We need a small freestyle FPV quadcopter: 2.5-inch propellers, flown through goggles on analog 5.8 GHz video, with a 2.4 GHz radio link. It's for pilots who want to do flips in a park or a big garden. Most of them go to one hobby retail chain that reopens the price with us every year and returns anything that can't be repaired. Plan on 12,000 a year. It's a middle-priced product, so cost matters, but not at the expense of how it flies.

It flies on two 650 mAh cells in series, 7.6 V. Each is about 60 x 18 x 7 mm, weighs 17 g and has a PH 2.0 plug. Beginners should be able to fly it on one cell. Without cells it should stay under 70 g, and with propellers on it must fit a case 170 mm square. I want full thrust of at least 3.5 times the flying weight, three turns a second in a flip, and cells that stay put at 6 g. The camera is the standard 14 mm size with an M2 thread in each side. Pilots set its tilt by hand, from level to 35 degrees up, and it has to stay there.

People will crash it into grass and dirt. They must be able to change a propeller, motor, camera or the frame with hand tools and no soldering. Stick to the common patterns: 25.5 mm for the electronics, a free 20 mm pattern for add-ons, and propellers with a 1.5 mm bore and two M2 screws 5 mm apart. We turn, mill, grind, mould, stamp, rout and die-cut in house, wind coils and run a board assembly line. Local firms do casting, sheet metal, springs, plating, cables and magnets.

# The design

**What the flying asks for**

Flying weight is at most 70 + 34 = 104 g. I aim for 62.5 g empty: rotors 16, stators 12, frame 17, boards 9, camera 3, strap, antenna and leads 5.5. That makes 96.5 g, or 0.95 N.

- Thrust: 3.5 x 0.95 / 4 = 0.83 N a rotor. A 63.5 mm disc needs 8.7 W ideally, so about 17 W at the shaft if half is lost.
- Structure: I use 1.4 N a motor, for fresh cells.
- Cells at 6 g: 0.034 x 9.81 x 6 = 2 N.
- Flips: a rotor of about 4e-7 kg m² at 29,000 rpm, turned at 19 rad/s, bends its shaft with about 23 N mm.

**Fitting four discs round a camera**

| Choice | Taken | Alternative, and why it loses |
|---|---|---|
| Propellers | open | Ducts 66 across, 10 high and 1 thick add about 9 g in nylon: 72 g, over the limit |
| Motor spacing | 87 wide, 67.5 long | A square of the same 110 mm diagonal puts the front tips about 2 mm into the camera's supports |
| Frame | one plate with four arms | Bolted arms are cheaper to replace, but add overlaps and at least eight screws |
| Plate material | phenolic laminate | Carbon is far stiffer, but it conducts and would lie above and below the receiver's antenna. Moulded nylon is much softer |
| Drive | direct brushless outrunner | Small brushed motors give only a few watts; gears would take every crash |

The tips pass 4 mm apart fore and aft and 23.5 mm apart across, which leaves room for the body.

**Arms and deck**

Each arm of the 2 mm bottom plate is a slotted triangle. Its inner strut is 4.6 mm wide. If that strut carried all the thrust, its root would see 1.4 x 34 / (4.6 x 2² / 6) = 16 MPa, against roughly 100 MPa for the laminate. Stiffness is the weaker side: the strut alone, with 7 g at its end and a modulus of about 8 GPa, has 3 x 8000 x 3.07 / 34³ = 1.9 N/mm and resonates near 80 Hz. The second strut raises that, but hover turns the rotors at about 235 Hz, so they probably pass through the arm's resonance on the way up. That is to be tested.

Three posts hold a narrow top plate 15 mm above the deck. The front pair also carries the camera. The cells lie on a rubber pad on top, under a 10 mm strap through two slots.

**Motor: torque needed and torque available**

At 7000 rpm/V the motor gives 60 / (2π x 7000) = 1.36 mN m/A. With all four at 5.6 A, 0.09 ohm in cells and lead takes 2.0 V, and 0.26 ohm in motor and bridge takes 1.5 V. The remaining 4.1 V gives about 29,000 rpm.

| | Needed | Available |
|---|---|---|
| Shaft power | 17 W | 7.6 mN m x 3040 rad/s = 23 W |
| Torque at full throttle | 7.6 mN m | 8 mN m peak, 6 rated |
| Thrust | 0.83 N | about 1.0 N at the same losses |

Full throttle is therefore for bursts.

The stator is 12 mm across, with nine teeth; twelve magnets run 0.15 mm outside it. Two 1.5 x 4 x 2 bearings stand 4.6 mm apart between centres, so a flip loads each with 23 / 4.6 = 5 N. The bell is pressed on its shaft, 0.012 mm tight at nominal size. A clip under the lower bearing keeps the rotor in, and once it is off, the bell pulls out.

The propeller's blades are 1.1 mm thick at the tip, because our moulding needs at least 1 mm in polycarbonate. Only the edges run thinner. This costs some thrust.

**A camera that tilts and stays**

The camera hangs between two cheeks on one M2 screw a side, which is both pivot and clamp. It turns from about -4 to 66 degrees before it meets a plate. Its lower rear edge swings 9.2 mm from a pivot 7.5 mm above the deck, so the bottom plate has a window for it.

**Boards, wires and antenna**

The 25.5 mm pattern is turned 45 degrees, so that each board edge faces a motor and its plug. Silicone grommets carry both boards. The flight board is below, with its receiver's antenna on a copper-free tab. The video board is 5 mm above it.

The flight board may shed about 10 W at full throttle, which it can bear only in bursts and in moving air. Stuck in grass it gets no such air, so it needs a thermistor among the motors' bridges, by which the processor can ease the throttle. That isn't in the model yet and must be added before release; the limit is to be found by test and may shorten the bursts.

Three wires from each motor run along the inner strut under tape. The coax runs aft in a slack bow to a soft holder on the rear post. The battery lead ends in two separate PH sockets in series; a jumper in one is meant to let the craft fly on a single cell, once the plugs can bear the current. A tie on the tail takes any pull.

**Pieces and processes at 12,000 a year**

| Piece | Material | Process, and what it asks |
|---|---|---|
| Plates | phenolic laminate | routed; inside corners rounded |
| Facings, battery pad | PET, EPDM | die-cut, self-adhesive |
| Posts | aluminium 6061-T6 | turned, tapped from both ends |
| Cheeks | PA6 | moulded; drafted bore |
| Antenna holder | TPU | moulded; side windows let the mould form the bore |
| Propellers, two of each hand | PC | moulded |
| Motor base | aluminium 6061-T6 | turned, then milled |
| Bell cap | aluminium 7075-T6 | turned, then milled |
| Flux ring | steel 11SMnPb30 | turned, painted |
| Shaft | stainless 420 | turned, hardened, ground |
| Laminations | M270-35A | stamped; 28 a craft repay a progressive die |
| Boards | FR4 | etched, assembled on our line |

Bearings, magnets, camera, antenna, strap, lead, plugs and M2 hardware are bought.

**Building it and mending it**

1. Build and balance the motors.
2. Fit stack screws, nuts and posts to the bottom plate, then the motors, screwed on from below.
3. Push on the antenna holder, lower the flight board with its lead, push in the antenna, and tie the lead down.
4. Snap the coax on while the video board is held on edge, then lower that board. Plug in the motors.
5. Press the camera and its cheeks down the front posts, plug it in, and close the top plate.
6. Check each motor's direction, then fit the propellers.

Every screw takes a 1.3 mm hex key. The nuts need a 4 mm spanner.

**Against the brief**

Besides the missing thermistor, the model that follows still has one hazard, which must be mended before its release. A hover draws about 2.3 A, already over the PH plugs' 2 A, and full throttle draws about 22 A, while the motors' plugs, rated at 1 A, carry 5.6 A; hot plugs beside lithium cells can start a fire. The motors must get plugs rated for 6 A, their controllers' limit, set in the wires if none fits the 5 mm between the boards; cells and lead must get plugs that bear all four motors' 24 A in bursts, such as XT30, to which the buyer has to agree, since the brief names PH.

| Target | Verdict |
|---|---|
| 12,000 a year, middle price | processes suit the volume; not costed |
| 2.5-inch propellers | met, 63.5 mm |
| Under 70 g without cells | 62.5 g by the mass budget; the larger plugs must add less than 7.5 g, to be checked once they are chosen |
| 170 mm square | met, 150.5 x 142 mm with the PH sockets; larger ones may add 28 mm at most to the length |
| 3.5 times flying weight | about 4 by estimate; to be tested |
| Three turns a second | shaft and bearing loads worked out; control to be tested |
| Cells held at 6 g | 2 N on pad and strap; to be tested |
| Crashes into grass and dirt | not shown; arms, camera and the motors' open 0.15 mm gaps need crash and dirt tests before release |
| One cell or two | missed, since the PH plugs can't bear even a hover's current; one-cell flight is also to be tested |
| Tilt, level to 35 degrees | range met, -4 to 66; grip to be tested |
| Repair without soldering | met for all four, if spare motors and cameras come with their leads and plugs; a new motor needs new tape, a new frame a new tie as well |
| Standard patterns | met; the cells overlap the 20 mm holes slightly, so heads there must be under 1.5 mm |
| Video and radio links | provided for; range to be tested |

The trade-offs I accept:

- A broken arm means a new bottom plate, and phenolic takes less of a crash than carbon.
- The front tips clear the camera's sleeves by only 1.4 mm.
- Stator sheets of 0.35 mm lose more to eddy currents than thinner ones would.

design.py (build123d, millimetres) builds the pieces and their assembly, and ends with product, the parts list, where each made piece names the folder of its shop programs. Its other words: bodies: what moves as one, the first standing still; joins: how the copies of a body hold; joints: a tree, each at 0 in the pose drawn; holds_by: the pair that keeps a setting, or hand, or load; cables: drawn only; order: each copy with the way it comes from, and how far; show: about six seconds of the product at work; along: threaded on before the wire is fixed; in_place: wound, tied or threaded where it sits; yearly: how many are made in a year; spec: the ratings, loads, sizes and flows of such a product; drives: what moves each axis; tools: tool points with their payload; balances: it walks, flies, swims or balances; tolerances: datums, sizes and fits that matter, by piece. Part 1 of 2:

FILE: design.py
"""2.5-inch freestyle FPV quadcopter. The nose points to -y; left and right are the pilot's, so left is +x."""

import functools
import math

from build123d import *


# ---------------------------------------------------------------- M2 hardware
M2, M2_PITCH, M2_CORE, M2_CLEAR = 2.0, 0.4, 1.6, 2.2
BUTTON_D, BUTTON_H, KEY_AF = 3.5, 1.3, 1.3
SUNK_D = 4.0  # DIN 7991 M2 head
NUT_AF, NUT_H = 4.0, 1.6  # ISO 4032 M2
SHORT_SCREW, FRAME_SCREW, PROP_SCREW, STACK_SCREW = 4, 6, 7, 15

# ---------------------------------------------------------------- frame
PLATE_T, POST_D, POST_H, POST_THREAD, POST_CHAMFER = 2.0, 3.5, 15.0, 5.5, 0.15
FILM_T, FILM_INSET, PAD_T = 0.1, 0.3, 1.5
BELLY = BUTTON_H  # the craft stands on its screw heads
DECK = BELLY + PLATE_T
CEILING = DECK + POST_H
ROOF = CEILING + PLATE_T
MOTOR_X, MOTOR_Y = 43.5, 33.75
MOTOR_PCD, MOTOR_CLOCK, CLIP_RELIEF = 9.0, 10, 4.5  # four M2 on a 9 mm circle, the standard of 12 mm motors
FRONT_POST, REAR_POST = (8.0, -28.7), (0, 29.0)
POSTS = [FRONT_POST, (-FRONT_POST[0], FRONT_POST[1]), REAR_POST]
STACK_PITCH, STACK_TURN = 25.5, 45  # the standard 25.5 mm board pattern, set as a diamond
STACK_R = STACK_PITCH / math.sqrt(2)
STACK = [(STACK_R, 0), (0, STACK_R), (-STACK_R, 0), (0, -STACK_R)]

# Outlines are corners (x, y, radius) of the +x half. An arm is given as the front one.
NOSE = [(0, -48.5, 28), (9.9, -51.5, 1), (12.6, -22.7, 3)]
STRUT_ROOT, SLOT_ROOT = (21, -8, 8), (11.5, -5, 3)  # the inner strut runs from these at 45 degrees
ARM = [(40.3, -38.1, 7), (40.5, -46, 0.8), (50.9, -43.2, 10), (51.2, -31.8, 1), (48.6, -30.5, 1.5), (46.6, -25.8, 3), (40.3, -27.3, 6), STRUT_ROOT]
ARM_SLOT = [(10.8, -17, 2.5), (37.4, -30.9, 0.9), SLOT_ROOT]
TAIL = [(9, 20, 4), (6, 48.5, 1.5)]
TAIL_SLOT_Y, TAIL_SLOT = 38.5, (8, 3.6)  # takes the tongue of the antenna holder
TIE_X, TIE_Y, TIE_NOTCH = 4.8, 44.5, 2.2  # two notches for the tie of the battery lead
VENT, VENT_R = 12, 2  # under the flight board, reaches its bind button
CAMERA_WELL, CAMERA_WELL_Y, CAMERA_WELL_R = (14.8, 10.2), -40.9, 1
TOP_EDGE = [(0, -39.2, 13), (9.3, -45.5, 1.3), (9.6, -35, 20), (11, -28.7, 9), (9.3, -20, 12), (13.2, -10.5, 4), (11.4, -4, 12),
            (11.4, 4, 12), (13.2, 10.5, 4), (4.2, 23, 15), (3.4, 32.5, 3.3)]
TOP_WINDOW = [(4.7, -37.3, 1.5), (4.2, -29.8, 2.5)]
SPARE_PITCH, SPARE_D = 20, 3.2  # the standard 20 mm board pattern
STRAP_SLOT_X, STRAP_SLOT = 8.7, (12.4, 2.4)
PAD_EDGE = [(0, -28.5, 4), (7.6, -14, 3), (6.4, -4, 30)]
PAD_EYE, PAD_EYE_R = (6.6, 8), 1.5
PAD_DELTA = [(0, -21, 1.5), (6.4, -8.7, 2.2)]

# ---------------------------------------------------------------- motor, z from the face of its base
LUG_W, LUG_T, LUG_FILLET, EDGE_BREAK = 3.6, 2.0, 2.5, 0.1
SEAT_D, TUBE_D, TUBE_H, LAND_D, TUBE_FLAT = 6.0, 4.96, 6.6, 3.4, 2.33  # the flat clocks the stator
BEARING_D, BEARING_W, INNER_RING_D, OUTER_RING_D = 4.0, 2.0, 2.2, 3.3  # 681XZZ
HOUSING_D = BEARING_D + 0.02  # room for retaining compound
STATOR_D, STATOR_BORE, TEETH = 12.0, 5.0, 9
STATOR_Z = 3.4  # the coils stand 0.75 over the tips of the motor screws
SHEET_T, SHEETS = 0.35, 7
STATOR_H = SHEETS * SHEET_T
YOKE_D, TOOTH_W, SHOE_D, SLOT_GAP = 6.5, 1.2, 11.0, 0.9
COAT_T, COIL_BUILD, COIL_FROM, COIL_TO = 0.1, 0.65, 3.4, 5.25  # the build is with the coat
BELL_D, RING_Z, RING_H = 15.2, 2.8, 3.4
RING_BORE = 13.8  # a wall of 0.7 carries the magnets' flux below the steel's knee
POLES, MAGNET_W, MAGNET_H, MAGNET_Z, MAGNET_PLAY, AIR_GAP, GLUE = 12, 2.4, 3.0, 3.0, 0.05, 0.15, 0.02
CAP_Z, POCKET_Z = RING_Z + RING_H, MAGNET_Z + MAGNET_H
SPIGOT_Z, SPIGOT_LEAD = 4.2, 0.3  # the spigot's twelve fingers reach down between the magnets
CAP_BORE, CAP_CEILING, CAP_BOSS_D, CAP_BOSS_Z, BOSS_LEAD = 12.8, 8.3, 2.9, 6.9, 0.15
SILL_Z, RIM_Z, CROWN_Z, SEAT_Z, PROP_SEAT_D, RIM_CHAMFER = 7.9, 9.4, 10.0, 10.7, 8.4, 0.2
SPOKES, SPOKE_W, WINDOW_R = 4, 3.4, 3.5
SHAFT_D, SHAFT_FOOT, FLANGE_D, COLLAR_D, PRESS = 1.5, -1.4, 2.8, 2.0, 0.012
PILOT_D, PILOT_TOP, SHAFT_CHAMFER = 1.46, 14.2, 0.25
JOURNAL_D = SHAFT_D - 0.005  # g5, so that the bell pulls out once the clip is off
SHIM_D, SHIM_T, GROOVE_D, GROOVE_W, CLIP_D, CLIP_T = 2.6, 0.2, 1.2, 0.4, 3.0, 0.3  # DIN 6799 1.2

# ---------------------------------------------------------------- propeller, z from the underside of its hub
HUB_D, HUB_H, HUB_FILLET = 11.0, 5.0, 0.4
PROP_BORE, PROP_PITCH, PROP_HOLE = 1.5, 5.0, M2_CLEAR  # the standard T-mount: 1.5 bore, two M2 5 apart
BLADES, BLADE_CLOCK, NOSE_T, TAIL_T, CAMBER = 3, -15, 0.3, 0.25, 0.04
AEROFOIL = [(0, 0), (0.08, 0.7), (0.25, 1), (0.5, 1), (0.75, 1), (0.92, 0.7), (1, 0)]  # along the chord, share of the thickness
DIMPLE_D, DIMPLE_DEPTH, DIMPLE_R, DIMPLE_CLOCK = 1.4, 0.2, 3.9, -32
POCKET, POCKET_Y, POCKET_DEPTH = (4.2, 2.2), 3.1, 3.5  # cored from below
# Sections along the span: x, trailing edge (y, z), leading edge (y, z), thickness.
BLADE_ROOT = [(3.0, -3.2, 0.5, 3.2, 4.4, 1.45), (6.4, -4.3, -0.6, 4.3, 5.6, 1.45), (9.7, -5.4, -3.0, 5.3, 6.6, 1.4)]
BLADE = [BLADE_ROOT[-1], (12, -4.9, -0.9, 5.1, 6.5, 1.35), (15, -4.4, 0.8, 4.8, 6.0, 1.3), (19, -4.2, 1.5, 4.1, 5.1, 1.2),
         (23, -4.9, 1.7, 2.6, 4.2, 1.1), (27, -6.0, 1.6, 0.2, 3.3, 1.1), (30.9, -7.3, 1.3, -3.7, 2.0, 1.1)]
# Each rotor: name, side (x), end (y), hand (1 turns anticlockwise from above), angle at rest
ROTORS = [("front left", 1, -1, -1, 138), ("front right", -1, -1, 1, 281), ("rear right", -1, 1, -1, 347), ("rear left", 1, 1, 1, 121)]

# ---------------------------------------------------------------- camera, about its pivot
PIVOT_Y, PIVOT_Z, TILT = -41.8, DECK + POST_H / 2, 15
TILT_RANGE = (-4, 66)  # the camera meets a plate at each end
CAMERA_W, CAMERA_FRONT, CAMERA_BACK, CAMERA_CORNER = 14.0, 1.2, 6.0, 1.5  # the standard 14 mm nano size
BEZEL_D, BEZEL_OUT, EAR_D, EAR_THREAD, LENS_BORE = 10.2, 3.0, 3.6, 2.8, 7.0
LENS_STEPS = [(8.6, 3.5), (7.9, 4.0), (7.2, 4.5), (6.5, 5.0), (5.4, 6.0)]  # diameter, and how far it stands before the pivot
GLASS_D, GLASS_T = 2.2, 0.6
CASE_WALL, SENSOR_T, SENSOR_Y = 0.9, 1.0, 4.2
CHEEK_T, CHEEK_H, SLEEVE_D, SLEEVE_BORE, SLEEVE_BLEND, DRAFT = 2.0, POST_H - FILM_T, 5.5, POST_D + 0.2, 1.2, 0.6
CHEEK_EDGE = [(0, 0, 0), (-16.2, 0, 0.8), (-16.6, 8.5, 2), (-14, 11.2, 2), (-11.5, 11.4, 2), (-7.3, CHEEK_H, 2), (0, CHEEK_H, 0)]  # y, z from the post's foot
CHEEK_WINDOW = [(-10.4, 4.2, 0.7), (-3.6, 4.2, 0.7), (-3.6, 11.2, 0.7)]
CHEEK_MARK_Y, CHEEK_MARK = -12.5, (0.3, 0.8, 3.6)  # a groove in each face, under the pivot: depth, width, height
RIBS, RIB_D, RIB_BORE, RIB_LEAD = 3, 1.0, POST_D - 0.1, 1.5  # crush ribs that grip the post

# ---------------------------------------------------------------- board stack
BOARD_T, FLIGHT_W, VIDEO_W, GROMMET_HOLE, NOTCH_W = 1.0, 31.0, 31.5, 3.0, 2.0
GROMMET_D, GROMMET_LIP, SPACER_H = 4.6, 1.0, 3.0
GROMMET_H = BOARD_T + 2 * GROMMET_LIP
LOWER_GROMMET_Z = DECK + NUT_H
SPACER_Z = LOWER_GROMMET_Z + GROMMET_H
UPPER_GROMMET_Z = SPACER_Z + SPACER_H
FLIGHT_Z, VIDEO_Z = LOWER_GROMMET_Z + GROMMET_LIP, UPPER_GROMMET_Z + GROMMET_LIP
PIN_PITCH, PIN_D, PIN_HOLE, SOCKET_H, SOCKET_BACK, SOCKET_MOUTH, SOCKET_WALL = 1.25, 0.3, 0.5, 3.4, 1.05, 4.45, 0.4  # Molex PicoBlade 53048
PLUG_IN, PLUG_OUT, PLUG_GRIP = 3.2, 0.8, 0.015  # Molex PicoBlade 51021
# Sockets in the boards' own frame: the way that the mouth faces, and the place along that edge
SOCKET_ROW, MOTOR_SOCKET_AT = 10.2, 2.4
MOTOR_SOCKETS = [(270, MOTOR_SOCKET_AT), (180, -MOTOR_SOCKET_AT), (90, MOTOR_SOCKET_AT), (0, -MOTOR_SOCKET_AT)]
LINK_SOCKET, CAMERA_SOCKET = (180, 5.6), (270, -5.2)
BATTERY_HOLE_X, BATTERY_HOLE_Y, BATTERY_HOLE_D = 2.4, 9.0, 1.8  # in the craft's frame
TAB_X, TAB_W, TAB_L, TAB_R = 8.2, 4.0, 6.0, 1.0  # a tab of the flight board without copper, for the receiver's antenna
COAX_SOCKET, COAX_OUT, COAX_PLUG_H = (12.6, -7.9), 22, 1.3  # U.FL under the video board, clear of the motor socket, and the angle at which the coax leaves it

# ---------------------------------------------------------------- tail
HOLDER_D, HOLDER_H, HOLDER_GRIP = 6.0, 6.0, 0.2
COLLAR_WINDOWS = (-1, 1, -1)  # the side of each, from below; the mould's halves form the bore through them
COLLAR_BAND = HOLDER_H / len(COLLAR_WINDOWS)
SHUT_OFF = 5  # each window widens outward by this angle, at which the mould's halves close on each other
HOLDER_W, HOLDER_L, HEEL_CHAMFER, RISER_W, BARB, BARB_H = 5.4, 18.0, 1.2, 4.4, 0.5, 1.1
RISER = [(7.5, 0, 0), (14, 0, 0), (14, 9, 0), (10.5, 5.5, 0), (10.5, 3.6, 1.5)]  # y, z from the post's foot
MAST_Y, MAST_Z, ANTENNA_LEAN = 9.5, 6.2, 45  # the lower mouth of the holder's sleeve, from the post's foot
FERRULE_D, FERRULE_L, FERRULE_HEAD = 3.0, 6.5, (4.0, 0.6)  # on the coax, so that the sleeve is wide enough for the U.FL plug to pass
COAX_D, STEM_L, NECK_D, NECK_L, RADOME_D, RADOME_L = 1.8, 13.3, 4.6, 3.3, 7.1, 13.7
LEAD_D, LEAD_Z, LEAD_BEND = 1.8, 10.9, 3.0
LEAD_CORE = 1.5  # the strands are 1.0 across and are drawn with their solder
LEAD_RUN = [(3.3, 18, LEAD_Z), (3.3, 29, 10.7), (3.7, 36.8, 7.6)]  # past the stack, the post and the antenna, down to the tie
LEAD_RISE = {-1: [(-2.6, 54, 7.6)], 1: [(3.6, 52, 5.6), (3.2, 60, 10.3)]}  # plus and minus, from the tie up to the sockets
PH_SIZE, PH_PITCH, PH_WALL, PH_DEPTH, PH_KEYWAY = (6.0, 8.0, 4.6), 2.0, 0.55, 5.0, 2.6  # JST PH 2.0 socket
PH_PLACE, PH_LEAN, PH_CUP = (0, 67.5, 17.8), 35, 2.0
SHRINK_T, SHRINK_LAP, SHRINK_L, SHRINK_END = 0.2, 3.0, 4.5, (5.6, 7.4)  # clear sleeve over the sockets' solder cups
TIE_W, TIE_T, TIE_HEAD = 1.8, 0.6, (2.2, 2.8, 2.6)

# ---------------------------------------------------------------- strap and wraps
STRAP_W, STRAP_T = 10.0, 0.9
BUCKLE_AT, BUCKLE_LEAN, BUCKLE_SPAN, BUCKLE_BAR, BUCKLE_W = (-12.4, 24.8), 129, 9.0, 2.2, 14.8
STRAP_UNDER = CEILING - STRAP_T / 2
STRAP_RUN = [(-11.1, 25.4, 0), (-STRAP_SLOT_X, 23, 3), (-STRAP_SLOT_X, STRAP_UNDER, 0.9), (STRAP_SLOT_X, STRAP_UNDER, 0.9), (STRAP_SLOT_X, 25.2, 3),
             (-1, 30.1, 15), (-11, 32, 6), (-20.6, 24.4, 2.2), (-22, 38.5, 5), (-1, 31.2, 40), (15.2, 23.1, 0)]  # x, z, radius
WRAP_AT, WRAP_L, WRAP_T = 28, 8, 0.2  # from the centre, along the diagonal
WIRE_D, SIGNAL_D = 1.0, 0.7
STRUT_W = (STRUT_ROOT[0] + STRUT_ROOT[1] - SLOT_ROOT[0] - SLOT_ROOT[1]) / math.sqrt(2)
STRUT_OFFSET = (MOTOR_X - MOTOR_Y) / math.sqrt(2)

ON_BASE = (Align.CENTER, Align.CENTER, Align.MIN)
UNDER = (Align.CENTER, Align.CENTER, Align.MAX)


# ================================================================ sketches
def rounded(corners):
    """A face through corners (x, y, radius)."""
    with BuildSketch() as sketch:
        with BuildLine():
            Polyline([c[:2] for c in corners], close=True)
        make_face()
        for x, y, radius in corners:
            if radius:
                fillet(sketch.vertices().sort_by_distance((x, y, 0))[0], radius)
    face = sketch.face()
    return face if face.normal_at().Z > 0 else -face


def both_sides(half):
    return half + [(-x, y, r) for x, y, r in reversed(half) if x]


def aft(corners):
    return [(x, -y, r) for x, y, r in reversed(corners)]


def motor_place(side, end, z=0.0):
    return Location((side * MOTOR_X, end * MOTOR_Y, z), (0, 0, side * end * MOTOR_CLOCK))


def socket_place(facing, along):
    return Rot(Z=facing) * Pos(SOCKET_ROW, along)


def pin_places(pins):
    return [Pos(0, (k - (pins - 1) / 2) * PIN_PITCH) for k in range(pins)]


MOTOR_HOLES = [motor_place(side, end) * Rot(Z=90 * k) * Pos(MOTOR_PCD / 2, 0) for _, side, end, _, _ in ROTORS for k in range(4)]
BATTERY_HOLES = [Rot(Z=-STACK_TURN) * Pos(side * BATTERY_HOLE_X, BATTERY_HOLE_Y) for side in (-1, 1)]  # plus, minus


@functools.cache
def bottom_profile():
    with BuildSketch() as sketch:
        add(rounded(both_sides(NOSE + ARM + aft(ARM) + TAIL)))
        for _, side, end, _, _ in ROTORS:
            add(rounded([(side * x, -end * y, r) for x, y, r in ARM_SLOT]), mode=Mode.SUBTRACT)
        with Locations((0, CAMERA_WELL_Y)):
            RectangleRounded(*CAMERA_WELL, CAMERA_WELL_R, mode=Mode.SUBTRACT)
        RectangleRounded(VENT, VENT, VENT_R, rotation=STACK_TURN, mode=Mode.SUBTRACT)
        with Locations((0, TAIL_SLOT_Y)):
            SlotOverall(*TAIL_SLOT, rotation=90, mode=Mode.SUBTRACT)
        for side in (1, -1):
            SlotCenterPoint((side * 2 * TIE_X, TIE_Y), (side * TIE_X, TIE_Y), TIE_NOTCH, mode=Mode.SUBTRACT)
    return sketch.sketch


@functools.cache
def pad_windows():
    with BuildSketch() as sketch:
        RectangleRounded(*PAD_EYE, PAD_EYE_R)
        add(rounded(both_sides(PAD_DELTA)))
        add(rounded(aft(both_sides(PAD_DELTA))))
    return sketch.sketch


@functools.cache
def top_profile():
    with BuildSketch() as sketch:
        add(rounded(both_sides(TOP_EDGE)))
        add(rounded(both_sides(TOP_WINDOW)), mode=Mode.SUBTRACT)
        add(pad_windows(), mode=Mode.SUBTRACT)
        with GridLocations(2 * STRAP_SLOT_X, 0, 2, 1):
            SlotOverall(*STRAP_SLOT, rotation=90, mode=Mode.SUBTRACT)
    return sketch.sketch


# ================================================================ frame
def make_bottom_plate():
    with BuildPart() as plate:
        extrude(bottom_profile(), amount=PLATE_T)
        with Locations(*MOTOR_HOLES, *POSTS, *STACK):
            Hole(M2_CLEAR / 2)
        with GridLocations(2 * MOTOR_X, 2 * MOTOR_Y, 2, 2):
            Hole(CLIP_RELIEF / 2)
    return plate.part


def make_top_plate():
    with BuildPart() as plate:
        extrude(top_profile(), amount=PLATE_T)
        with GridLocations(SPARE_PITCH, SPARE_PITCH, 2, 2):
            Hole(SPARE_D / 2)
        with Locations(*[(x, y, PLATE_T) for x, y in POSTS]):
            CounterSinkHole(M2_CLEAR / 2, SUNK_D / 2, counter_sink_angle=90)
    return plate.part


def make_bottom_facing():
    """Self-adhesive film with an edge of its own. It leaves the inner struts, the tail and the seats of motors, posts and nuts bare."""
    bare = [(SLOT_ROOT[0] - 2, -11, 0), (MOTOR_X, -MOTOR_Y, 0), (MOTOR_X + 15, -MOTOR_Y, 0)]
    with BuildPart() as film:
        with BuildSketch():
            add(bottom_profile())
            offset(amount=-FILM_INSET)
            for side in (1, -1):
                add(rounded([(side * x, y, r) for x, y, r in bare + aft(bare)]), mode=Mode.SUBTRACT)
            with Locations(*[motor_place(side, end) for _, side, end, _, _ in ROTORS]):
                add(base_outline(FILM_INSET), mode=Mode.SUBTRACT)
            with Locations(*POSTS):
                Circle(POST_D / 2 + FILM_INSET, mode=Mode.SUBTRACT)
            with Locations(*STACK):
                Circle(GROMMET_D / 2 + FILM_INSET, mode=Mode.SUBTRACT)
            with Locations((0, REAR_POST[1] - HOLDER_D / 2 - FILM_INSET)):
                Rectangle(2 * TAIL[0][0], TAIL[1][1], align=(Align.CENTER, Align.MIN), mode=Mode.SUBTRACT)
        extrude(amount=FILM_T)
    return film.part


def make_top_facing():
    """Self-adhesive film; it lies round the screw heads and stays inside the bars of the strap slots."""
    with BuildPart() as film:
        with BuildSketch():
            add(rounded(both_sides(TOP_EDGE)))
            offset(amount=-FILM_INSET)
            add(top_profile(), mode=Mode.INTERSECT)
            with GridLocations(SPARE_PITCH, SPARE_PITCH, 2, 2):
                Circle(SPARE_D / 2, mode=Mode.SUBTRACT)
            with GridLocations(2 * STRAP_SLOT_X + 2 * STRAP_SLOT[1], 0, 2, 1):
                RectangleRounded(3 * STRAP_SLOT[1] + FILM_INSET, STRAP_SLOT[0] + FILM_INSET, 1, mode=Mode.SUBTRACT)
            with Locations(*POSTS):
                Circle(SUNK_D / 2, mode=Mode.SUBTRACT)
        extrude(amount=FILM_T)
    return film.part


def make_battery_pad():
    with BuildPart() as pad:
        with BuildSketch():
            add(rounded(both_sides(PAD_EDGE + aft(PAD_EDGE))))
            add(pad_windows(), mode=Mode.SUBTRACT)
        extrude(amount=PAD_T)
    return pad.part


def make_post():
    with BuildPart() as post:
        Cylinder(POST_D / 2, POST_H, align=ON_BASE)
        chamfer(post.edges().filter_by(GeomType.CIRCLE), POST_CHAMFER)
        Hole(M2_CORE / 2)
        for end in (Plane.XY.offset(POST_H), -Plane.XY):
            with Locations(end):
                Hole(M2 / 2, POST_THREAD)
    return post.part


@functools.cache
def sleeve_bore():
    """A drafted bore, less three straight ribs with a lead-in at the foot."""
    mouth = SLEEVE_BORE / 2 + CHEEK_H * math.tan(math.radians(DRAFT))
    with BuildPart() as bore:
        Cone(mouth, SLEEVE_BORE / 2, CHEEK_H, align=ON_BASE)
        with PolarLocations((RIB_BORE + RIB_D) / 2, RIBS, start_angle=-90):
            Cylinder(RIB_D / 2, CHEEK_H, align=ON_BASE, mode=Mode.SUBTRACT)
        Cone(mouth - 0.05, RIB_BORE / 2 - 0.05, RIB_LEAD, align=ON_BASE)
    return bore.part


def make_cheek():
    """A side wall of the camera bay, with a sleeve that is pressed over the post."""
    with BuildPart() as cheek:
        with BuildSketch(Plane.YZ):
            add(rounded(CHEEK_EDGE))
            add(rounded(CHEEK_WINDOW), mode=Mode.SUBTRACT)
            with Locations((PIVOT_Y - FRONT_POST[1], PIVOT_Z - DECK - FILM_T)):
                Circle(M2_CLEAR / 2, mode=Mode.SUBTRACT)
        extrude(amount=CHEEK_T / 2, both=True)
        Cylinder(SLEEVE_D / 2, CHEEK_H, align=ON_BASE)
        fillet([e for e in cheek.edges(Select.NEW).filter_by(Axis.Z) if e.center().Y < 0], SLEEVE_BLEND)
        with Locations((0, CHEEK_MARK_Y)), GridLocations(CHEEK_T - CHEEK_MARK[0], 0, 2, 1):
            Box(*CHEEK_MARK, align=ON_BASE, mode=Mode.SUBTRACT)
        add(sleeve_bore(), mode=Mode.SUBTRACT)
    return cheek.part


# ================================================================ motor
@functools.cache
def base_outline(play=0.0):
    with BuildSketch() as sketch:
        for angle in (0, 90):
            SlotCenterToCenter(MOTOR_PCD, LUG_W + play, rotation=angle)
        fillet(sketch.vertices().sort_by_distance((0, 0, 0))[:4], LUG_FILLET)
    return sketch.sketch


def make_motor_base():
    with BuildPart() as base:
        extrude(base_outline(), amount=LUG_T)
        Cylinder(SEAT_D / 2, STATOR_Z, align=ON_BASE)
        Cylinder(TUBE_D / 2, TUBE_H, align=ON_BASE)
        Hole(LAND_D / 2)
        for end in (Plane.XY.offset(TUBE_H), -Plane.XY):
            with Locations(end):
                Hole(HOUSING_D / 2, BEARING_W)
        mouths = [e for e in base.edges().filter_by(GeomType.CIRCLE) if e.radius < SEAT_D / 2 and e.arc_center.length in (0, TUBE_H)]
        chamfer(mouths, EDGE_BREAK)
        with Locations((TUBE_FLAT, 0, STATOR_Z)):
            Box(TUBE_D, TUBE_D, TUBE_H, align=(Align.MIN, Align.CENTER, Align.MIN), mode=Mode.SUBTRACT)
        with PolarLocations(MOTOR_PCD / 2, 4):
            Hole(M2 / 2)
    return base.part


@functools.cache
def stator_slot():
    """The room between two teeth, open to the rim."""
    with BuildSketch() as sketch:
        Circle(SHOE_D / 2)
        Circle(YOKE_D / 2, mode=Mode.SUBTRACT)
        with PolarLocations(STATOR_D / 4, 2, start_angle=-180 / TEETH, angular_range=720 / TEETH):
            Rectangle(STATOR_D / 2, TOOTH_W, mode=Mode.SUBTRACT)
    with BuildSketch() as slot:
        add(sketch.faces().sort_by(SortBy.AREA)[0])
        fillet(slot.vertices(), 0.2)
        with Locations((STATOR_D / 2, 0)):
            Rectangle(2, SLOT_GAP)
    return slot.sketch


@functools.cache
def stator_bore():
    with BuildSketch() as sketch:
        Circle(STATOR_BORE / 2)
        split(bisect_by=Plane.YZ.offset(TUBE_FLAT + GLUE), keep=Keep.BOTTOM)
    return sketch.sketch


@functools.cache
def stator_profile():
    with BuildSketch() as sketch:
        Circle(STATOR_D / 2)
        add(stator_bore(), mode=Mode.SUBTRACT)
        with PolarLocations(0, TEETH, start_angle=180 / TEETH):
            add(stator_slot(), mode=Mode.SUBTRACT)
    return sketch.sketch


def make_lamination():
    with BuildPart() as sheet:
        extrude(stator_profile(), amount=SHEET_T)
    return sheet.part


def make_stator_coat():
    """Epoxy on the slots' walls and both ends of the stack, about its middle. The rim, the bore and the seat are masked."""
    with BuildPart() as coat:
        with BuildSketch():
            add(stator_profile())
            offset(amount=COAT_T)
            Circle(STATOR_D / 2 - 2 * COAT_T, mode=Mode.INTERSECT)
            Circle(SEAT_D / 2 + COAT_T / 2, mode=Mode.SUBTRACT)
        extrude(amount=STATOR_H / 2 + COAT_T, both=True)
        extrude(stator_profile(), amount=STATOR_H / 2, both=True, mode=Mode.SUBTRACT)
    return coat.part


def make_winding():
    """Nine coils on the coated teeth and the ring of their crossovers, about the middle of the stack."""
    with BuildPart() as coil:
        with BuildSketch(Plane.YZ.offset(COIL_FROM)):
            RectangleRounded(TOOTH_W + 2 * COIL_BUILD, STATOR_H + 2 * COIL_BUILD, COIL_BUILD + 0.2)
            Rectangle(TOOTH_W + 2 * COAT_T, STATOR_H + 2 * COAT_T, mode=Mode.SUBTRACT)
        extrude(amount=COIL_TO - COIL_FROM)
        chamfer(coil.faces().sort_by(Axis.X)[-1].outer_wire().edges(), 0.2)
        chamfer(coil.faces().sort_by(Axis.X)[0].outer_wire().edges(), 0.1)
    with BuildPart() as winding:
        with PolarLocations(0, TEETH):
            add(coil.part)
        with BuildSketch(Plane.XY.offset(-STATOR_H / 2 - 2 * COAT_T)):
            Circle(COIL_FROM + 0.5)
            Circle(YOKE_D / 2 - 0.1, mode=Mode.SUBTRACT)
        extrude(amount=-0.4)
    return winding.part


def make_outer_ring():
    """With the balls and the two shields, which stand back from its faces."""
    with BuildPart() as ring:
        Cylinder(BEARING_D / 2, BEARING_W, align=ON_BASE)
        chamfer(ring.edges().filter_by(GeomType.CIRCLE), 0.05)
        for end in (Plane.XY.offset(BEARING_W), -Plane.XY):
            with Locations(end):
                Hole(OUTER_RING_D / 2, 0.1)
        Hole(INNER_RING_D / 2 + 0.03)
    return ring.part


def make_inner_ring():
    with BuildPart() as ring:
        Cylinder(INNER_RING_D / 2, BEARING_W, align=ON_BASE)
        Hole(SHAFT_D / 2)
    return ring.part


@functools.cache
def cap_window():
    edge, far = SPOKE_W / 2, BELL_D
    return rounded([(edge, edge, WINDOW_R), (far, edge, 0), (far, far, 0), (edge, far, 0)])


def make_bell_cap():
    """The fingers of its spigot square the flux ring and space the magnets."""
    rim, spigot = BELL_D / 2, RING_BORE / 2 - GLUE
    with BuildPart() as cap:
        with BuildSketch(Plane.XZ):
            with BuildLine():
                Polyline((0, SPIGOT_Z), (spigot - SPIGOT_LEAD, SPIGOT_Z), (spigot, SPIGOT_Z + SPIGOT_LEAD), (spigot, CAP_Z), (rim, CAP_Z),
                         (rim, RIM_Z - RIM_CHAMFER), (rim - RIM_CHAMFER, RIM_Z), (PROP_SEAT_D / 2, CROWN_Z), (PROP_SEAT_D / 2, SEAT_Z), (0, SEAT_Z), close=True)
            make_face()
        revolve(axis=Axis.Z)
        Cylinder(CAP_BORE / 2, CAP_BOSS_Z, align=ON_BASE, mode=Mode.SUBTRACT)
        with BuildSketch():
            Circle(CAP_BORE / 2)
            Circle(CAP_BOSS_D / 2, mode=Mode.SUBTRACT)
        extrude(amount=CAP_CEILING, mode=Mode.SUBTRACT)
        with BuildSketch():
            with PolarLocations(rim, POLES):
                Rectangle(BELL_D - STATOR_D, MAGNET_W + 2 * MAGNET_PLAY)
        extrude(amount=POCKET_Z, mode=Mode.SUBTRACT)
        with BuildSketch(Plane.XY.offset(SILL_Z)):
            with PolarLocations(0, SPOKES):
                add(cap_window())
        extrude(amount=SEAT_Z, mode=Mode.SUBTRACT)
        with Locations(-Plane.XY.offset(CAP_BOSS_Z)):
            CounterSinkHole(COLLAR_D / 2, COLLAR_D / 2 + BOSS_LEAD, counter_sink_angle=90)
        with Locations((0, 0, SEAT_Z)), GridLocations(PROP_PITCH, 0, 2, 1):
            Hole(M2 / 2)
    return cap.part


def make_flux_ring():
    with BuildPart() as ring:
        Cylinder(BELL_D / 2, RING_H, align=ON_BASE)
        chamfer(ring.edges().filter_by(GeomType.CIRCLE), EDGE_BREAK)
        with Locations((0, 0, RING_H)):
            CounterSinkHole(RING_BORE / 2, RING_BORE / 2 + EDGE_BREAK, counter_sink_angle=90)
    return ring.part


def make_magnet():
    with BuildPart() as magnet:
        with BuildSketch():
            Circle(RING_BORE / 2 - GLUE)
            Circle(STATOR_D / 2 + AIR_GAP, mode=Mode.SUBTRACT)
            Rectangle(RING_BORE, MAGNET_W, align=(Align.MIN, Align.CENTER), mode=Mode.INTERSECT)
        extrude(amount=MAGNET_H)
        chamfer(magnet.edges().filter_by(Axis.X), 0.2)
    return magnet.part


def make_shaft():
    """A journal for the bearings, a collar that is pressed into the cap as far as its flange, and a pilot for the propeller."""
    steps = [(JOURNAL_D, SHAFT_FOOT, TUBE_H), (FLANGE_D, TUBE_H, CAP_BOSS_Z), (COLLAR_D + PRESS, CAP_BOSS_Z, SEAT_Z), (PILOT_D, SEAT_Z, PILOT_TOP)]
    with BuildPart() as shaft:
        for d, low, high in steps:
            with Locations((0, 0, low)):
                Cylinder(d / 2, high - low, align=ON_BASE)
        rims = shaft.edges().filter_by(GeomType.CIRCLE).group_by(Axis.Z)
        chamfer([*rims[0], rims[-2].sort_by(SortBy.RADIUS)[-1], *rims[-1]], SHAFT_CHAMFER)
        with BuildSketch(Plane.XY.offset(-SHIM_T)):
            Circle(SHAFT_D)
            Circle(GROOVE_D / 2, mode=Mode.SUBTRACT)
        extrude(amount=-GROOVE_W, mode=Mode.SUBTRACT)
    return shaft.part


def make_shim():
    with BuildPart() as shim:
        Cylinder(SHIM_D / 2, SHIM_T, align=UNDER)
        Hole(SHAFT_D / 2 + 0.03)
    return shim.part


def make_clip():
    with BuildPart() as clip:
        with BuildSketch():
            Circle(CLIP_D / 2)
            Circle(GROOVE_D / 2, mode=Mode.SUBTRACT)
            Polygon((0, -0.45), (CLIP_D, -0.8), (CLIP_D, 0.8), (0, 0.45), align=None, mode=Mode.SUBTRACT)
        extrude(amount=-CLIP_T)
    return clip.part


# ================================================================ propeller
def camber_point(row, s):
    """On a section's mean line, from the leading edge (s = 0) to the trailing edge (s = 1)."""
    x, y0, z0, y1, z1, _ = row
    return Vector(x, y1 + (y0 - y1) * s, z1 + (z0 - z1) * s + 4 * CAMBER * math.hypot(y1 - y0, z1 - z0) * s * (1 - s))


def blade_section(row):
    _, y0, z0, y1, z1, thickness = row
    slant = math.hypot(y1 - y0, z1 - z0) / (y1 - y0)
    heights = [(s, slant * (share * thickness + (1 - share) * (NOSE_T + s * (TAIL_T - NOSE_T)))) for s, share in AEROFOIL]
    back, face = ([camber_point(row, s) + Vector(0, 0, way * height / 2) for s, height in heights] for way in (1, -1))
    with BuildLine() as outline:
        for side in (back, face):
            add(Edge.make_spline(side, parameters=[s for s, _ in AEROFOIL]))
        Line(back[0], face[0])
        Line(back[-1], face[-1])
    return Face(outline.wire())


@functools.cache
def blade():
    """Two lofts that meet in the crease at the widest chord."""
    with BuildPart() as part:
        for rows in (BLADE_ROOT, BLADE):
            loft([blade_section(row) for row in rows])
    return part.part


@functools.cache
def make_propeller_ccw():
    with BuildPart() as propeller:
        Cone(HUB_D / 2, HUB_D / 2 - HUB_H * math.tan(math.radians(DRAFT)), HUB_H, align=ON_BASE)
        fillet(propeller.edges().sort_by(Axis.Z)[-1], HUB_FILLET)
        with PolarLocations(0, BLADES, start_angle=BLADE_CLOCK):
            add(blade())
        with BuildSketch():
            with GridLocations(0, 2 * POCKET_Y, 1, 2):
                SlotOverall(*POCKET)
        extrude(amount=POCKET_DEPTH, taper=1, mode=Mode.SUBTRACT)
        with Locations((0, 0, HUB_H)):
            Hole(PROP_BORE / 2)
            with GridLocations(PROP_PITCH, 0, 2, 1):
                Hole(PROP_HOLE / 2)
            with PolarLocations(DIMPLE_R, BLADES, start_angle=DIMPLE_CLOCK):
                Hole(DIMPLE_D / 2, DIMPLE_DEPTH)
    return propeller.part


def make_propeller_cw():
    with BuildPart() as propeller:
        add(make_propeller_ccw())
        mirror(about=Plane.XZ, mode=Mode.REPLACE)
    return propeller.part


# ================================================================ camera (it looks to -y)
def make_camera_case():
    with BuildPart() as case:
        with BuildSketch(Plane.XZ.offset(CAMERA_FRONT)):
            RectangleRounded(CAMERA_W, CAMERA_W, CAMERA_CORNER)
        extrude(amount=-CAMERA_FRONT - CAMERA_BACK)
        fillet(case.faces().sort_by(Axis.Y)[0].edges(), 0.8)
        with BuildSketch(Plane.XZ):
            Circle(BEZEL_D / 2)
        extrude(amount=BEZEL_OUT)
        chamfer(case.faces().sort_by(Axis.Y)[0].edges(), 0.3)
        Cylinder(EAR_D / 2, CAMERA_W, rotation=(0, 90, 0))
        with BuildSketch(Plane.XZ.offset(-EAR_D / 2)):
            RectangleRounded(CAMERA_W - 2 * CASE_WALL, CAMERA_W - 2 * CASE_WALL, 0.6)
        extrude(amount=-CAMERA_BACK, mode=Mode.SUBTRACT)
        with Locations(Plane.XZ):
            Hole(LENS_BORE / 2)
        for side in (Plane.YZ.offset(CAMERA_W / 2), (-Plane.YZ).offset(CAMERA_W / 2)):
            with Locations(side):
                Hole(M2 / 2, EAR_THREAD)
    return case.part


def make_lens_barrel():
    with BuildPart() as lens:
        with BuildSketch(Plane.XZ.offset(BEZEL_OUT)):
            Circle(LENS_BORE / 2)
        extrude(amount=-BEZEL_OUT - EAR_D / 2)
        for d, out in LENS_STEPS:
            with BuildSketch(Plane.XZ.offset(BEZEL_OUT)):
                Circle(d / 2)
            extrude(amount=out - BEZEL_OUT)
        chamfer(lens.faces().sort_by(Axis.Y)[0].edges(), 0.25)
        with Locations(Plane.XZ.offset(LENS_STEPS[-1][1])):
            Hole(GLASS_D / 2, GLASS_T)
    return lens.part


def make_lens_glass():
    with BuildPart() as glass:
        with BuildSketch(Plane.XZ.offset(LENS_STEPS[-1][1] - GLASS_T)):
            Circle(GLASS_D / 2)
        extrude(amount=GLASS_T)
        fillet(glass.faces().sort_by(Axis.Y)[0].edges(), 0.4)
    return glass.part


def make_camera_sensor():
    with BuildPart() as sensor:
        with BuildSketch(Plane.XZ.offset(-SENSOR_Y)):
            RectangleRounded(CAMERA_W - 2 * CASE_WALL, CAMERA_W - 2 * CASE_WALL, 0.6)
        extrude(amount=-SENSOR_T)
        with BuildSketch(Plane.XZ.offset(-SENSOR_Y)):
            Rectangle(6.5, 5.5)
        extrude(amount=0.8)
    return sensor.part


# ================================================================ boards and their sockets
def board_outline(width, notched):
    with BuildSketch() as sketch:
        RectangleRounded(width, width, (width - STACK_PITCH) / 2)
        with PolarLocations(STACK_R, 4, start_angle=45):
            Circle(GROMMET_HOLE / 2, mode=Mode.SUBTRACT)
            if notched:
                Rectangle(GROMMET_D, NOTCH_W, align=(Align.MIN, Align.CENTER), mode=Mode.SUBTRACT)
    return sketch.sketch


def flight_outline():
    with BuildSketch() as sketch:
        add(board_outline(FLIGHT_W, notched=True))
        with Locations((TAB_X, FLIGHT_W / 2)):
            Rectangle(TAB_W, TAB_L, align=(Align.CENTER, Align.MIN))
        fillet(sketch.vertices().sort_by_distance((TAB_X, (FLIGHT_W + TAB_L) / 2, 0))[:4], TAB_R)
    return sketch.sketch


def make_flight_board():
    with BuildPart() as board:
        extrude(flight_outline(), amount=BOARD_T)
        for socket, pins in [*((s, 3) for s in MOTOR_SOCKETS), (LINK_SOCKET, 4)]:
            with Locations(socket_place(*socket)), Locations(*pin_places(pins)):
                Hole(PIN_HOLE / 2)
        with Locations(*BATTERY_HOLES):
            Hole(BATTERY_HOLE_D / 2)
    return board.part


def make_video_board():
    with BuildPart() as board:
        extrude(board_outline(VIDEO_W, notched=False), amount=BOARD_T)
        for socket, pins in ((CAMERA_SOCKET, 3), (LINK_SOCKET, 4)):
            with Locations(socket_place(*socket)), Locations(*pin_places(pins)):
                Hole(PIN_HOLE / 2)
    return board.part


def plug_section(pins, grip):
    """The mouth of a socket, or the nose of its plug, with the key that sets the way round."""
    width, height = (pins - 1) * PIN_PITCH + 2.2 + 2 * grip, SOCKET_H - 2 * SOCKET_WALL
    with BuildSketch(Plane.YZ.offset(SOCKET_MOUTH - PLUG_IN)) as sketch:
        with Locations((0, SOCKET_H / 2)):
            Rectangle(width, height)
        chamfer(sketch.vertices().group_by(Axis.Y)[-1], 0.5)
    return sketch.sketch


def make_socket(pins):
    """Its pins stand on the y axis, and its mouth faces +x."""
    with BuildPart() as socket:
        with Locations((-SOCKET_BACK, 0)):
            Box(SOCKET_BACK + SOCKET_MOUTH, (pins - 1) * PIN_PITCH + 3, SOCKET_H, align=(Align.MIN, Align.CENTER, Align.MIN))
        extrude(plug_section(pins, 0), amount=PLUG_IN, mode=Mode.SUBTRACT)
        with Locations(*pin_places(pins)):
            Cylinder(PIN_D / 2, BOARD_T + 0.5, align=UNDER)
    return socket.part


def make_plug(pins):
    with BuildPart() as plug:
        extrude(plug_section(pins, PLUG_GRIP), amount=PLUG_IN + PLUG_OUT)
        with Locations((SOCKET_MOUTH + PLUG_OUT / 2, 0, SOCKET_H / 2)):
            Box(PLUG_OUT, (pins - 1) * PIN_PITCH + 3, SOCKET_H - 2 * SOCKET_WALL)
    return plug.part


def make_grommet():
    with BuildPart() as grommet:
        Cylinder(GROMMET_D / 2, GROMMET_H, align=ON_BASE)
        fillet(grommet.edges().filter_by(GeomType.CIRCLE), 0.3)
        with BuildSketch(Plane.XY.offset(GROMMET_LIP)):
            Circle(GROMMET_D)
            Circle(GROMMET_HOLE / 2, mode=Mode.SUBTRACT)
        extrude(amount=BOARD_T, mode=Mode.SUBTRACT)
        Hole(M2 / 2 + 0.02)
    return grommet.part


# ================================================================ antenna and battery lead
MAST = Location((0, MAST_Y, MAST_Z), (-ANTENNA_LEAN, 0, 0))


def make_antenna_holder():
    """A soft collar on the rear post and a barbed tongue in the tail's slot fix its foot. The sleeve grips the antenna on its own axis."""
    with BuildPart() as holder:
        Cylinder(HOLDER_D / 2, HOLDER_H, align=ON_BASE)
        Box(HOLDER_W, HOLDER_L, LEAD_D, align=(Align.CENTER, Align.MIN, Align.MIN))
        chamfer(holder.edges().group_by(Axis.Y)[-1].sort_by(Axis.Z)[0], HEEL_CHAMFER)
        with BuildSketch(Plane.YZ):
            add(rounded(RISER))
        extrude(amount=RISER_W / 2, both=True)
        with Locations(MAST):
            Cylinder(HOLDER_W / 2, FERRULE_L, align=ON_BASE)
        tongue = Plane((0, TAIL_SLOT_Y - REAR_POST[1], -PLATE_T))
        with BuildSketch(tongue):
            SlotOverall(*TAIL_SLOT, rotation=90)
        extrude(amount=PLATE_T)
        with BuildSketch(tongue):
            SlotOverall(*(size + 2 * BARB for size in TAIL_SLOT), rotation=90)
        extrude(amount=-BARB_H, taper=35)
        Cylinder((POST_D - HOLDER_GRIP) / 2, HOLDER_H, align=ON_BASE, mode=Mode.SUBTRACT)
        for k, side in enumerate(COLLAR_WINDOWS):
            sill, lintel, flare = k * COLLAR_BAND, (k + 1) * COLLAR_BAND, HOLDER_D * math.tan(math.radians(SHUT_OFF))
            with BuildSketch(Plane.XZ):
                add(rounded([(0, sill, 0), (side * HOLDER_D, sill - flare, 0), (side * HOLDER_D, lintel + flare, 0), (0, lintel, 0)]))
            extrude(amount=(POST_D - HOLDER_GRIP) / 2, both=True, mode=Mode.SUBTRACT)
        with Locations(MAST):
            Cylinder((FERRULE_D - HOLDER_GRIP) / 2, FERRULE_L, align=ON_BASE, mode=Mode.SUBTRACT)
    return holder.part


def make_antenna_stem():
    """It stands on the z axis, from the lower mouth of the sleeve."""
    with BuildPart() as stem:
        Cylinder(FERRULE_D / 2, FERRULE_L, align=ON_BASE)
        chamfer(stem.edges().sort_by(Axis.Z)[0], 0.3)
        with Locations((0, 0, FERRULE_L)):
            Cylinder(FERRULE_HEAD[0] / 2, FERRULE_HEAD[1], align=ON_BASE)
        Cylinder(COAX_D / 2, STEM_L, align=ON_BASE)
    return stem.part


def make_antenna_radome():
    with BuildPart() as radome:
        with Locations((0, 0, STEM_L)):
            Cylinder(NECK_D / 2, NECK_L, align=ON_BASE)
        with Locations((0, 0, STEM_L + NECK_L)):
            Cylinder(RADOME_D / 2, RADOME_L, align=ON_BASE)
        fillet(radome.edges().filter_by(GeomType.CIRCLE).group_by(SortBy.RADIUS)[-1], 0.5)
    return radome.part


# The two cell sockets lie one on the other, in series: the red lead ends on the upper one, the black on the lower.
PH_PAIR = Pos(PH_PLACE) * Rot(X=PH_LEAN)
PH_SOCKETS = [PH_PAIR * Pos(0, 0, level * PH_SIZE[2] / 2) for level in (1, -1)]


def make_cell_socket():
    with BuildPart() as socket:
        Box(*PH_SIZE, align=(Align.CENTER, Align.MIN, Align.CENTER))
        with BuildSketch(Plane.XZ.offset(-PH_SIZE[1])):
            Rectangle(PH_SIZE[0] - 2 * PH_WALL, PH_SIZE[2] - 2 * PH_WALL)
            with GridLocations(PH_PITCH, 0, 2, 1):
                Rectangle(0.5, 0.5, mode=Mode.SUBTRACT)
            with Locations((0, PH_SIZE[2] / 2)):
                Rectangle(PH_KEYWAY, 4 * PH_WALL)
        extrude(amount=PH_DEPTH, mode=Mode.SUBTRACT)
        with Locations(Plane.XZ), GridLocations(PH_PITCH, 0, 2, 1):
            Hole(LEAD_D / 2, PH_CUP)
    return socket.part


def make_battery_lead(side):
    """From its hole in the flight board to its socket; side -1 is plus, 1 is minus."""
    x, top, socket = side * BATTERY_HOLE_X, FLIGHT_Z + BOARD_T, PH_SOCKETS[side > 0]
    knee, end = (x, BATTERY_HOLE_Y + LEAD_BEND, LEAD_Z), (socket * Pos(side * PH_PITCH / 2, 0, 0)).position
    way = (socket * Pos(0, 1, 0)).position - socket.position
    tied = (side * (HOLDER_W + LEAD_D) / 2, TIE_Y, DECK + LEAD_D / 2)
    with BuildPart() as lead:
        with BuildLine():
            rise = Line((x, BATTERY_HOLE_Y, top), (x, BATTERY_HOLE_Y, LEAD_Z - LEAD_BEND))
            TangentArc(rise @ 1, knee, tangent=(0, 0, 1))
            Spline(knee, *[(side * u, v, w) for u, v, w in LEAD_RUN], tied, tangents=((0, 1, 0), (0, 1, 0)))
            Spline(tied, *LEAD_RISE[side], end, tangents=((0, 1, 0), way))
            Line(end, end + way * PH_CUP)
        with BuildSketch(Plane((x, BATTERY_HOLE_Y, top))):
            Circle(LEAD_D / 2)
        sweep()
        with Locations((x, BATTERY_HOLE_Y, top)):
            Cylinder(LEAD_CORE / 2, BOARD_T + 0.3, align=UNDER)
    return lead.part


def make_series_bridge():
    """From the upper socket's minus to the lower one's plus."""
    upper, lower, inward = Vector(PH_PITCH / 2, 0, PH_SIZE[2] / 2), Vector(-PH_PITCH / 2, 0, -PH_SIZE[2] / 2), Vector(0, PH_CUP, 0)
    with BuildPart() as bridge:
        with BuildLine():
            Line(upper + inward, upper)
            TangentArc(upper, lower, tangent=(0, -1, 0))
            Line(lower, lower + inward)
        with BuildSketch(Plane(upper + inward, z_dir=(0, -1, 0))):
            Circle(LEAD_D / 2)
        sweep()
    return bridge.part


def make_lead_sleeve():
    """Shrunk over the backs of both sockets."""
    pair = (PH_SIZE[0], 2 * PH_SIZE[2])
    with BuildPart() as sleeve:
        for wall, mode in ((SHRINK_T, Mode.ADD), (0, Mode.SUBTRACT)):
            for y, size, corner in ((SHRINK_LAP, pair, 0.05), (0, pair, 0.05), (-SHRINK_L, SHRINK_END, LEAD_D / 2)):
                with BuildSketch(Plane.XZ.offset(-y)):
                    RectangleRounded(size[0] + 2 * wall, size[1] + 2 * wall, corner + wall)
            loft(ruled=True, mode=mode)
    return sleeve.part


def make_cable_tie():
    """Round the tail, both leads and the heel of the antenna holder, which it draws down onto the deck (z = 0), so that a pull ends there."""
    half = HOLDER_W / 2 + LEAD_D
    with BuildPart() as tie:
        with BuildSketch(Plane.XZ):
            inside = rounded(both_sides([(half, -PLATE_T, 0.3), (half, LEAD_D, LEAD_D / 2)]))
            add(inside)
            offset(amount=TIE_T)
            add(inside, mode=Mode.SUBTRACT)
        extrude(amount=TIE_W / 2, both=True)
        with Locations((0, 0, LEAD_D)):
            Box(*TIE_HEAD, align=ON_BASE)
    return tie.part

# ================================================================ strap and wraps
def make_strap():
    """Sewn round the buckle's lower bar, led under the top plate, through the buckle and back onto itself."""
    with BuildPart() as strap:
        with BuildSketch(Plane.XZ):
            with BuildLine():
                FilletPolyline([p[:2] for p in STRAP_RUN], radius=[p[2] for p in STRAP_RUN[1:-1]])
                offset(amount=STRAP_T / 2, side=Side.BOTH)
            make_face()
            with Locations(BUCKLE_AT):
                Circle(BUCKLE_BAR / 2 + STRAP_T)
                Circle(BUCKLE_BAR / 2 + 0.03, mode=Mode.SUBTRACT)
        extrude(amount=STRAP_W / 2, both=True)
    return strap.part


def make_buckle():
    """Its lower bar lies on the y axis."""
    with BuildPart() as buckle:
        with BuildSketch():
            with Locations((BUCKLE_SPAN / 2, 0)):
                RectangleRounded(BUCKLE_SPAN + BUCKLE_BAR, BUCKLE_W, BUCKLE_BAR + 0.2)
                RectangleRounded(BUCKLE_SPAN - BUCKLE_BAR, BUCKLE_W - 2 * BUCKLE_BAR, 0.2, mode=Mode.SUBTRACT)
        extrude(amount=BUCKLE_BAR / 2, both=True)
        fillet(buckle.edges().group_by(Axis.Z)[0] + buckle.edges().group_by(Axis.Z)[-1], 1.05)
    return buckle.part


def make_wire_wrap():
    """Tape round a strut and the three wires on it; x runs along the strut, z = 0 is the deck."""
    half = [(STRUT_W / 2, -PLATE_T, 0), (STRUT_W / 2, 0, 0), (1.5 * WIRE_D + 0.1, WIRE_D + 0.1, 0.5)]
    with BuildPart() as wrap:
        with BuildSketch(Plane.YZ):
            inside = rounded(both_sides(half))
            add(inside)
            offset(amount=WRAP_T)
            add(inside, mode=Mode.SUBTRACT)
        extrude(amount=WRAP_L / 2, both=True)
    return wrap.part


# ================================================================ standard parts
def make_button_screw(length):
    with BuildPart() as screw:
        with BuildSketch(Plane.XZ):
            with BuildLine():
                Polyline((1, BUTTON_H), (0, BUTTON_H), (0, -length), (M2 / 2 - 0.2, -length), (M2 / 2, 0.2 - length), (M2 / 2, 0), (BUTTON_D / 2, 0), (BUTTON_D / 2, 0.3))
                RadiusArc((1, BUTTON_H), (BUTTON_D / 2, 0.3), 1.5)
            make_face()
        revolve(axis=Axis.Z)
        with BuildSketch(Plane.XY.offset(BUTTON_H)):
            RegularPolygon(KEY_AF / 2, 6, major_radius=False)
        extrude(amount=-1, mode=Mode.SUBTRACT)
    return screw.part


def make_countersunk_screw():
    with BuildPart() as screw:
        Cone(M2 / 2, SUNK_D / 2, (SUNK_D - M2) / 2, align=UNDER)
        Cylinder(M2 / 2, FRAME_SCREW, align=UNDER)
        chamfer(screw.edges().sort_by(Axis.Z)[0], 0.2)
        with BuildSketch():
            RegularPolygon(KEY_AF / 2, 6, major_radius=False)
        extrude(amount=-0.9, mode=Mode.SUBTRACT)
    return screw.part


def make_nut(height=NUT_H):
    with BuildPart() as nut:
        Cylinder(NUT_AF / math.sqrt(3), height, align=ON_BASE)
        chamfer(nut.edges().filter_by(GeomType.CIRCLE), 0.25)
        with BuildSketch():
            RegularPolygon(NUT_AF / 2, 6, major_radius=False)
        extrude(amount=height, mode=Mode.INTERSECT)
        Hole(M2 / 2)
    return nut.part


# ================================================================ places
STATORS = [motor_place(side, end, DECK) for _, side, end, _, _ in ROTORS]
BELLS = [Location((side * MOTOR_X, end * MOTOR_Y, DECK), (0, 0, angle)) for _, side, end, _, angle in ROTORS]
BEARINGS_Z = (0, TUBE_H - BEARING_W)
CAMERA = Location((0, PIVOT_Y, PIVOT_Z), (-TILT, 0, 0))
FLIGHT, VIDEO = (Location((0, 0, z), (0, 0, STACK_TURN)) for z in (FLIGHT_Z, VIDEO_Z))
ON_BOARD = Pos(0, 0, BOARD_T)
MOTOR_PLUGS = [FLIGHT * ON_BOARD * socket_place(*socket) for socket in MOTOR_SOCKETS]
LINK_PLUGS = [board * ON_BOARD * socket_place(*LINK_SOCKET) for board in (FLIGHT, VIDEO)]
CAMERA_PLUG = VIDEO * ON_BOARD * socket_place(*CAMERA_SOCKET)
HOLDER = Pos(*REAR_POST, DECK)
ANTENNA = HOLDER * MAST
COAX_PLUG = VIDEO * Location((*COAX_SOCKET, -COAX_PLUG_H), (0, 0, COAX_OUT))
STRUTS = [Rot(Z=math.degrees(math.atan2(end, side))) * Pos(0, -side * end * STRUT_OFFSET, DECK) for _, side, end, _, _ in ROTORS]
FROM_BELOW = Location((0, 0, BELLY), (180, 0, 0))

if __name__ == "__main__":
    post, cheek, base, lamination, coat, winding = make_post(), make_cheek(), make_motor_base(), make_lamination(), make_stator_coat(), make_winding()
    outer_ring, inner_ring, cap, flux_ring, magnet = make_outer_ring(), make_inner_ring(), make_bell_cap(), make_flux_ring(), make_magnet()
    shaft, shim, clip, ccw, cw = make_shaft(), make_shim(), make_clip(), make_propeller_ccw(), make_propeller_cw()
    short_screw, frame_screw, prop_screw, stack_screw = map(make_button_screw, (SHORT_SCREW, FRAME_SCREW, PROP_SCREW, STACK_SCREW))
    sunk_screw, nut, spacer, grommet, wrap = make_countersunk_screw(), make_nut(), make_nut(SPACER_H), make_grommet(), make_wire_wrap()
    socket_3, plug_3, socket_4, plug_4, cell_socket = make_socket(3), make_plug(3), make_socket(4), make_plug(4), make_cell_socket()
    assembly = Compound(children=[
        Pos(0, 0, BELLY) * make_bottom_plate(),  # Bottom plate-1
        Pos(0, 0, DECK) * make_bottom_facing(),  # Bottom facing-1
        Pos(0, 0, CEILING) * make_top_plate(),  # Top plate-1
        Pos(0, 0, ROOF) * make_top_facing(),  # Top facing-1
        Pos(0, 0, ROOF + FILM_T) * make_battery_pad(),  # Battery pad-1
        *[Pos(x, y, DECK) * post for x, y in POSTS],  # Post
        *[Pos(x, y) * FROM_BELOW * frame_screw for x, y in POSTS],  # Post screw
        *[Pos(x, y, ROOF) * sunk_screw for x, y in POSTS],  # Top screw
        *[Pos(x, y, DECK + FILM_T) * cheek for x, y in POSTS[:2]],  # Cheek
        CAMERA * make_camera_case(),  # Camera case-1
        CAMERA * make_lens_barrel(),  # Lens barrel-1
        CAMERA * make_lens_glass(),  # Lens glass-1
        CAMERA * make_camera_sensor(),  # Camera sensor-1
        *[CAMERA * Location((side * (CAMERA_W / 2 + CHEEK_T), 0, 0), (0, side * 90, 0)) * short_screw for side in (1, -1)],  # Camera screw
        *[place * base for place in STATORS],  # Motor base
        *[place * FROM_BELOW * short_screw for place in MOTOR_HOLES],  # Motor screw
        *[place * Pos(0, 0, STATOR_Z + k * SHEET_T) * lamination for place in STATORS for k in range(SHEETS)],  # Lamination
        *[place * Pos(0, 0, STATOR_Z + STATOR_H / 2) * coat for place in STATORS],  # Stator coat
        *[place * Pos(0, 0, STATOR_Z + STATOR_H / 2) * winding for place in STATORS],  # Stator winding
        *[place * Pos(0, 0, z) * outer_ring for place in STATORS for z in BEARINGS_Z],  # Bearing outer ring
        *[place * Pos(0, 0, z) * inner_ring for place in BELLS for z in BEARINGS_Z],  # Bearing inner ring
        *[place * cap for place in BELLS],  # Bell cap
        *[place * Pos(0, 0, RING_Z) * flux_ring for place in BELLS],  # Flux ring
        *[place * Location((0, 0, MAGNET_Z), (0, 0, k * 360 / POLES)) * magnet for place in BELLS for k in range(POLES)],  # Rotor magnet
        *[place * shaft for place in BELLS],  # Shaft
        *[place * shim for place in BELLS],  # Shim
        *[place * Pos(0, 0, CLIP_T - SHIM_T - GROOVE_W) * clip for place in BELLS],  # Shaft clip
        *[place * Pos(0, 0, SEAT_Z) * cw for place in BELLS[0::2]],  # Propeller CW
        *[place * Pos(0, 0, SEAT_Z) * ccw for place in BELLS[1::2]],  # Propeller CCW
        *[place * Pos(side * PROP_PITCH / 2, 0, SEAT_Z + HUB_H) * prop_screw for place in BELLS for side in (1, -1)],  # Propeller screw
        *[Pos(x, y) * FROM_BELOW * stack_screw for x, y in STACK],  # Stack screw
        *[Pos(x, y, DECK) * nut for x, y in STACK],  # Stack nut
        *[Pos(x, y, z) * grommet for z in (LOWER_GROMMET_Z, UPPER_GROMMET_Z) for x, y in STACK],  # Grommet
        *[Pos(x, y, SPACER_Z) * spacer for x, y in STACK],  # Spacer
        *[Pos(x, y, UPPER_GROMMET_Z + GROMMET_H) * nut for x, y in STACK],  # Top nut
        FLIGHT * make_flight_board(),  # Flight board-1
        VIDEO * make_video_board(),  # Video board-1
        *[place * socket_3 for place in MOTOR_PLUGS],  # Motor socket
        *[place * plug_3 for place in MOTOR_PLUGS],  # Motor plug
        *[place * socket_4 for place in LINK_PLUGS],  # Link socket
        *[place * plug_4 for place in LINK_PLUGS],  # Link plug
        CAMERA_PLUG * socket_3,  # Camera socket-1
        CAMERA_PLUG * plug_3,  # Camera plug-1
        *[place * Pos(WRAP_AT, 0) * wrap for place in STRUTS],  # Wire wrap
        HOLDER * make_antenna_holder(),  # Antenna holder-1
        ANTENNA * make_antenna_stem(),  # Antenna stem-1
        ANTENNA * make_antenna_radome(),  # Antenna radome-1
        Pos() * make_battery_lead(-1),  # Plus lead-1
        Pos() * make_battery_lead(1),  # Minus lead-1
        PH_PAIR * make_series_bridge(),  # Series bridge-1
        PH_PAIR * make_lead_sleeve(),  # Lead sleeve-1
        *[place * cell_socket for place in PH_SOCKETS],  # Cell socket
        Pos(0, TIE_Y, DECK) * make_cable_tie(),  # Cable tie-1
        Pos() * make_strap(),  # Strap-1
        Location((BUCKLE_AT[0], 0, BUCKLE_AT[1]), (0, -BUCKLE_LEAN, 0)) * make_buckle(),  # Buckle-1
    ])


# ================================================================ product
def copies(name, count, first=1):
    return [f"{name}-{k}" for k in range(first, first + count)]


def share(name, count, motor):
    """The copies of a piece that belong to one motor."""
    return copies(name, count, motor * count + 1)


def point(place, x=0.0, y=0.0, z=0.0):
    return [round(v, 2) for v in (place * Pos(x, y, z)).position]


def heading(place, x=0.0, y=0.0, z=0.0):
    return [round(v, 3) for v in ((place * Pos(x, y, z)).position - place.position).normalized()]


def thread(start, end, male=False):
    return {"male": male, "d": M2, "pitch": M2_PITCH, "from": start, "to": end}


def button(length):
    return {"bought": f"button head socket screw M2x{length}, black zinc, with nylon locking patch", "material": "steel", "finish": "blackened steel", "threads": [thread([0, 0, 0], [0, 0, -length], male=True)]}


def bought(name, material, finish, **more):
    return {"bought": name, "material": material, "finish": finish, **more}


def propeller_of(motor):
    return f"Propeller {'CCW' if ROTORS[motor][3] > 0 else 'CW'}-{motor // 2 + 1}"


def rotor_copies(motor):
    single = [f"{name}-{motor + 1}" for name in ("Bell cap", "Flux ring", "Shaft", "Shim", "Shaft clip")]
    return [*single, propeller_of(motor), *share("Rotor magnet", POLES, motor), *share("Bearing inner ring", 2, motor), *share("Propeller screw", 2, motor)]
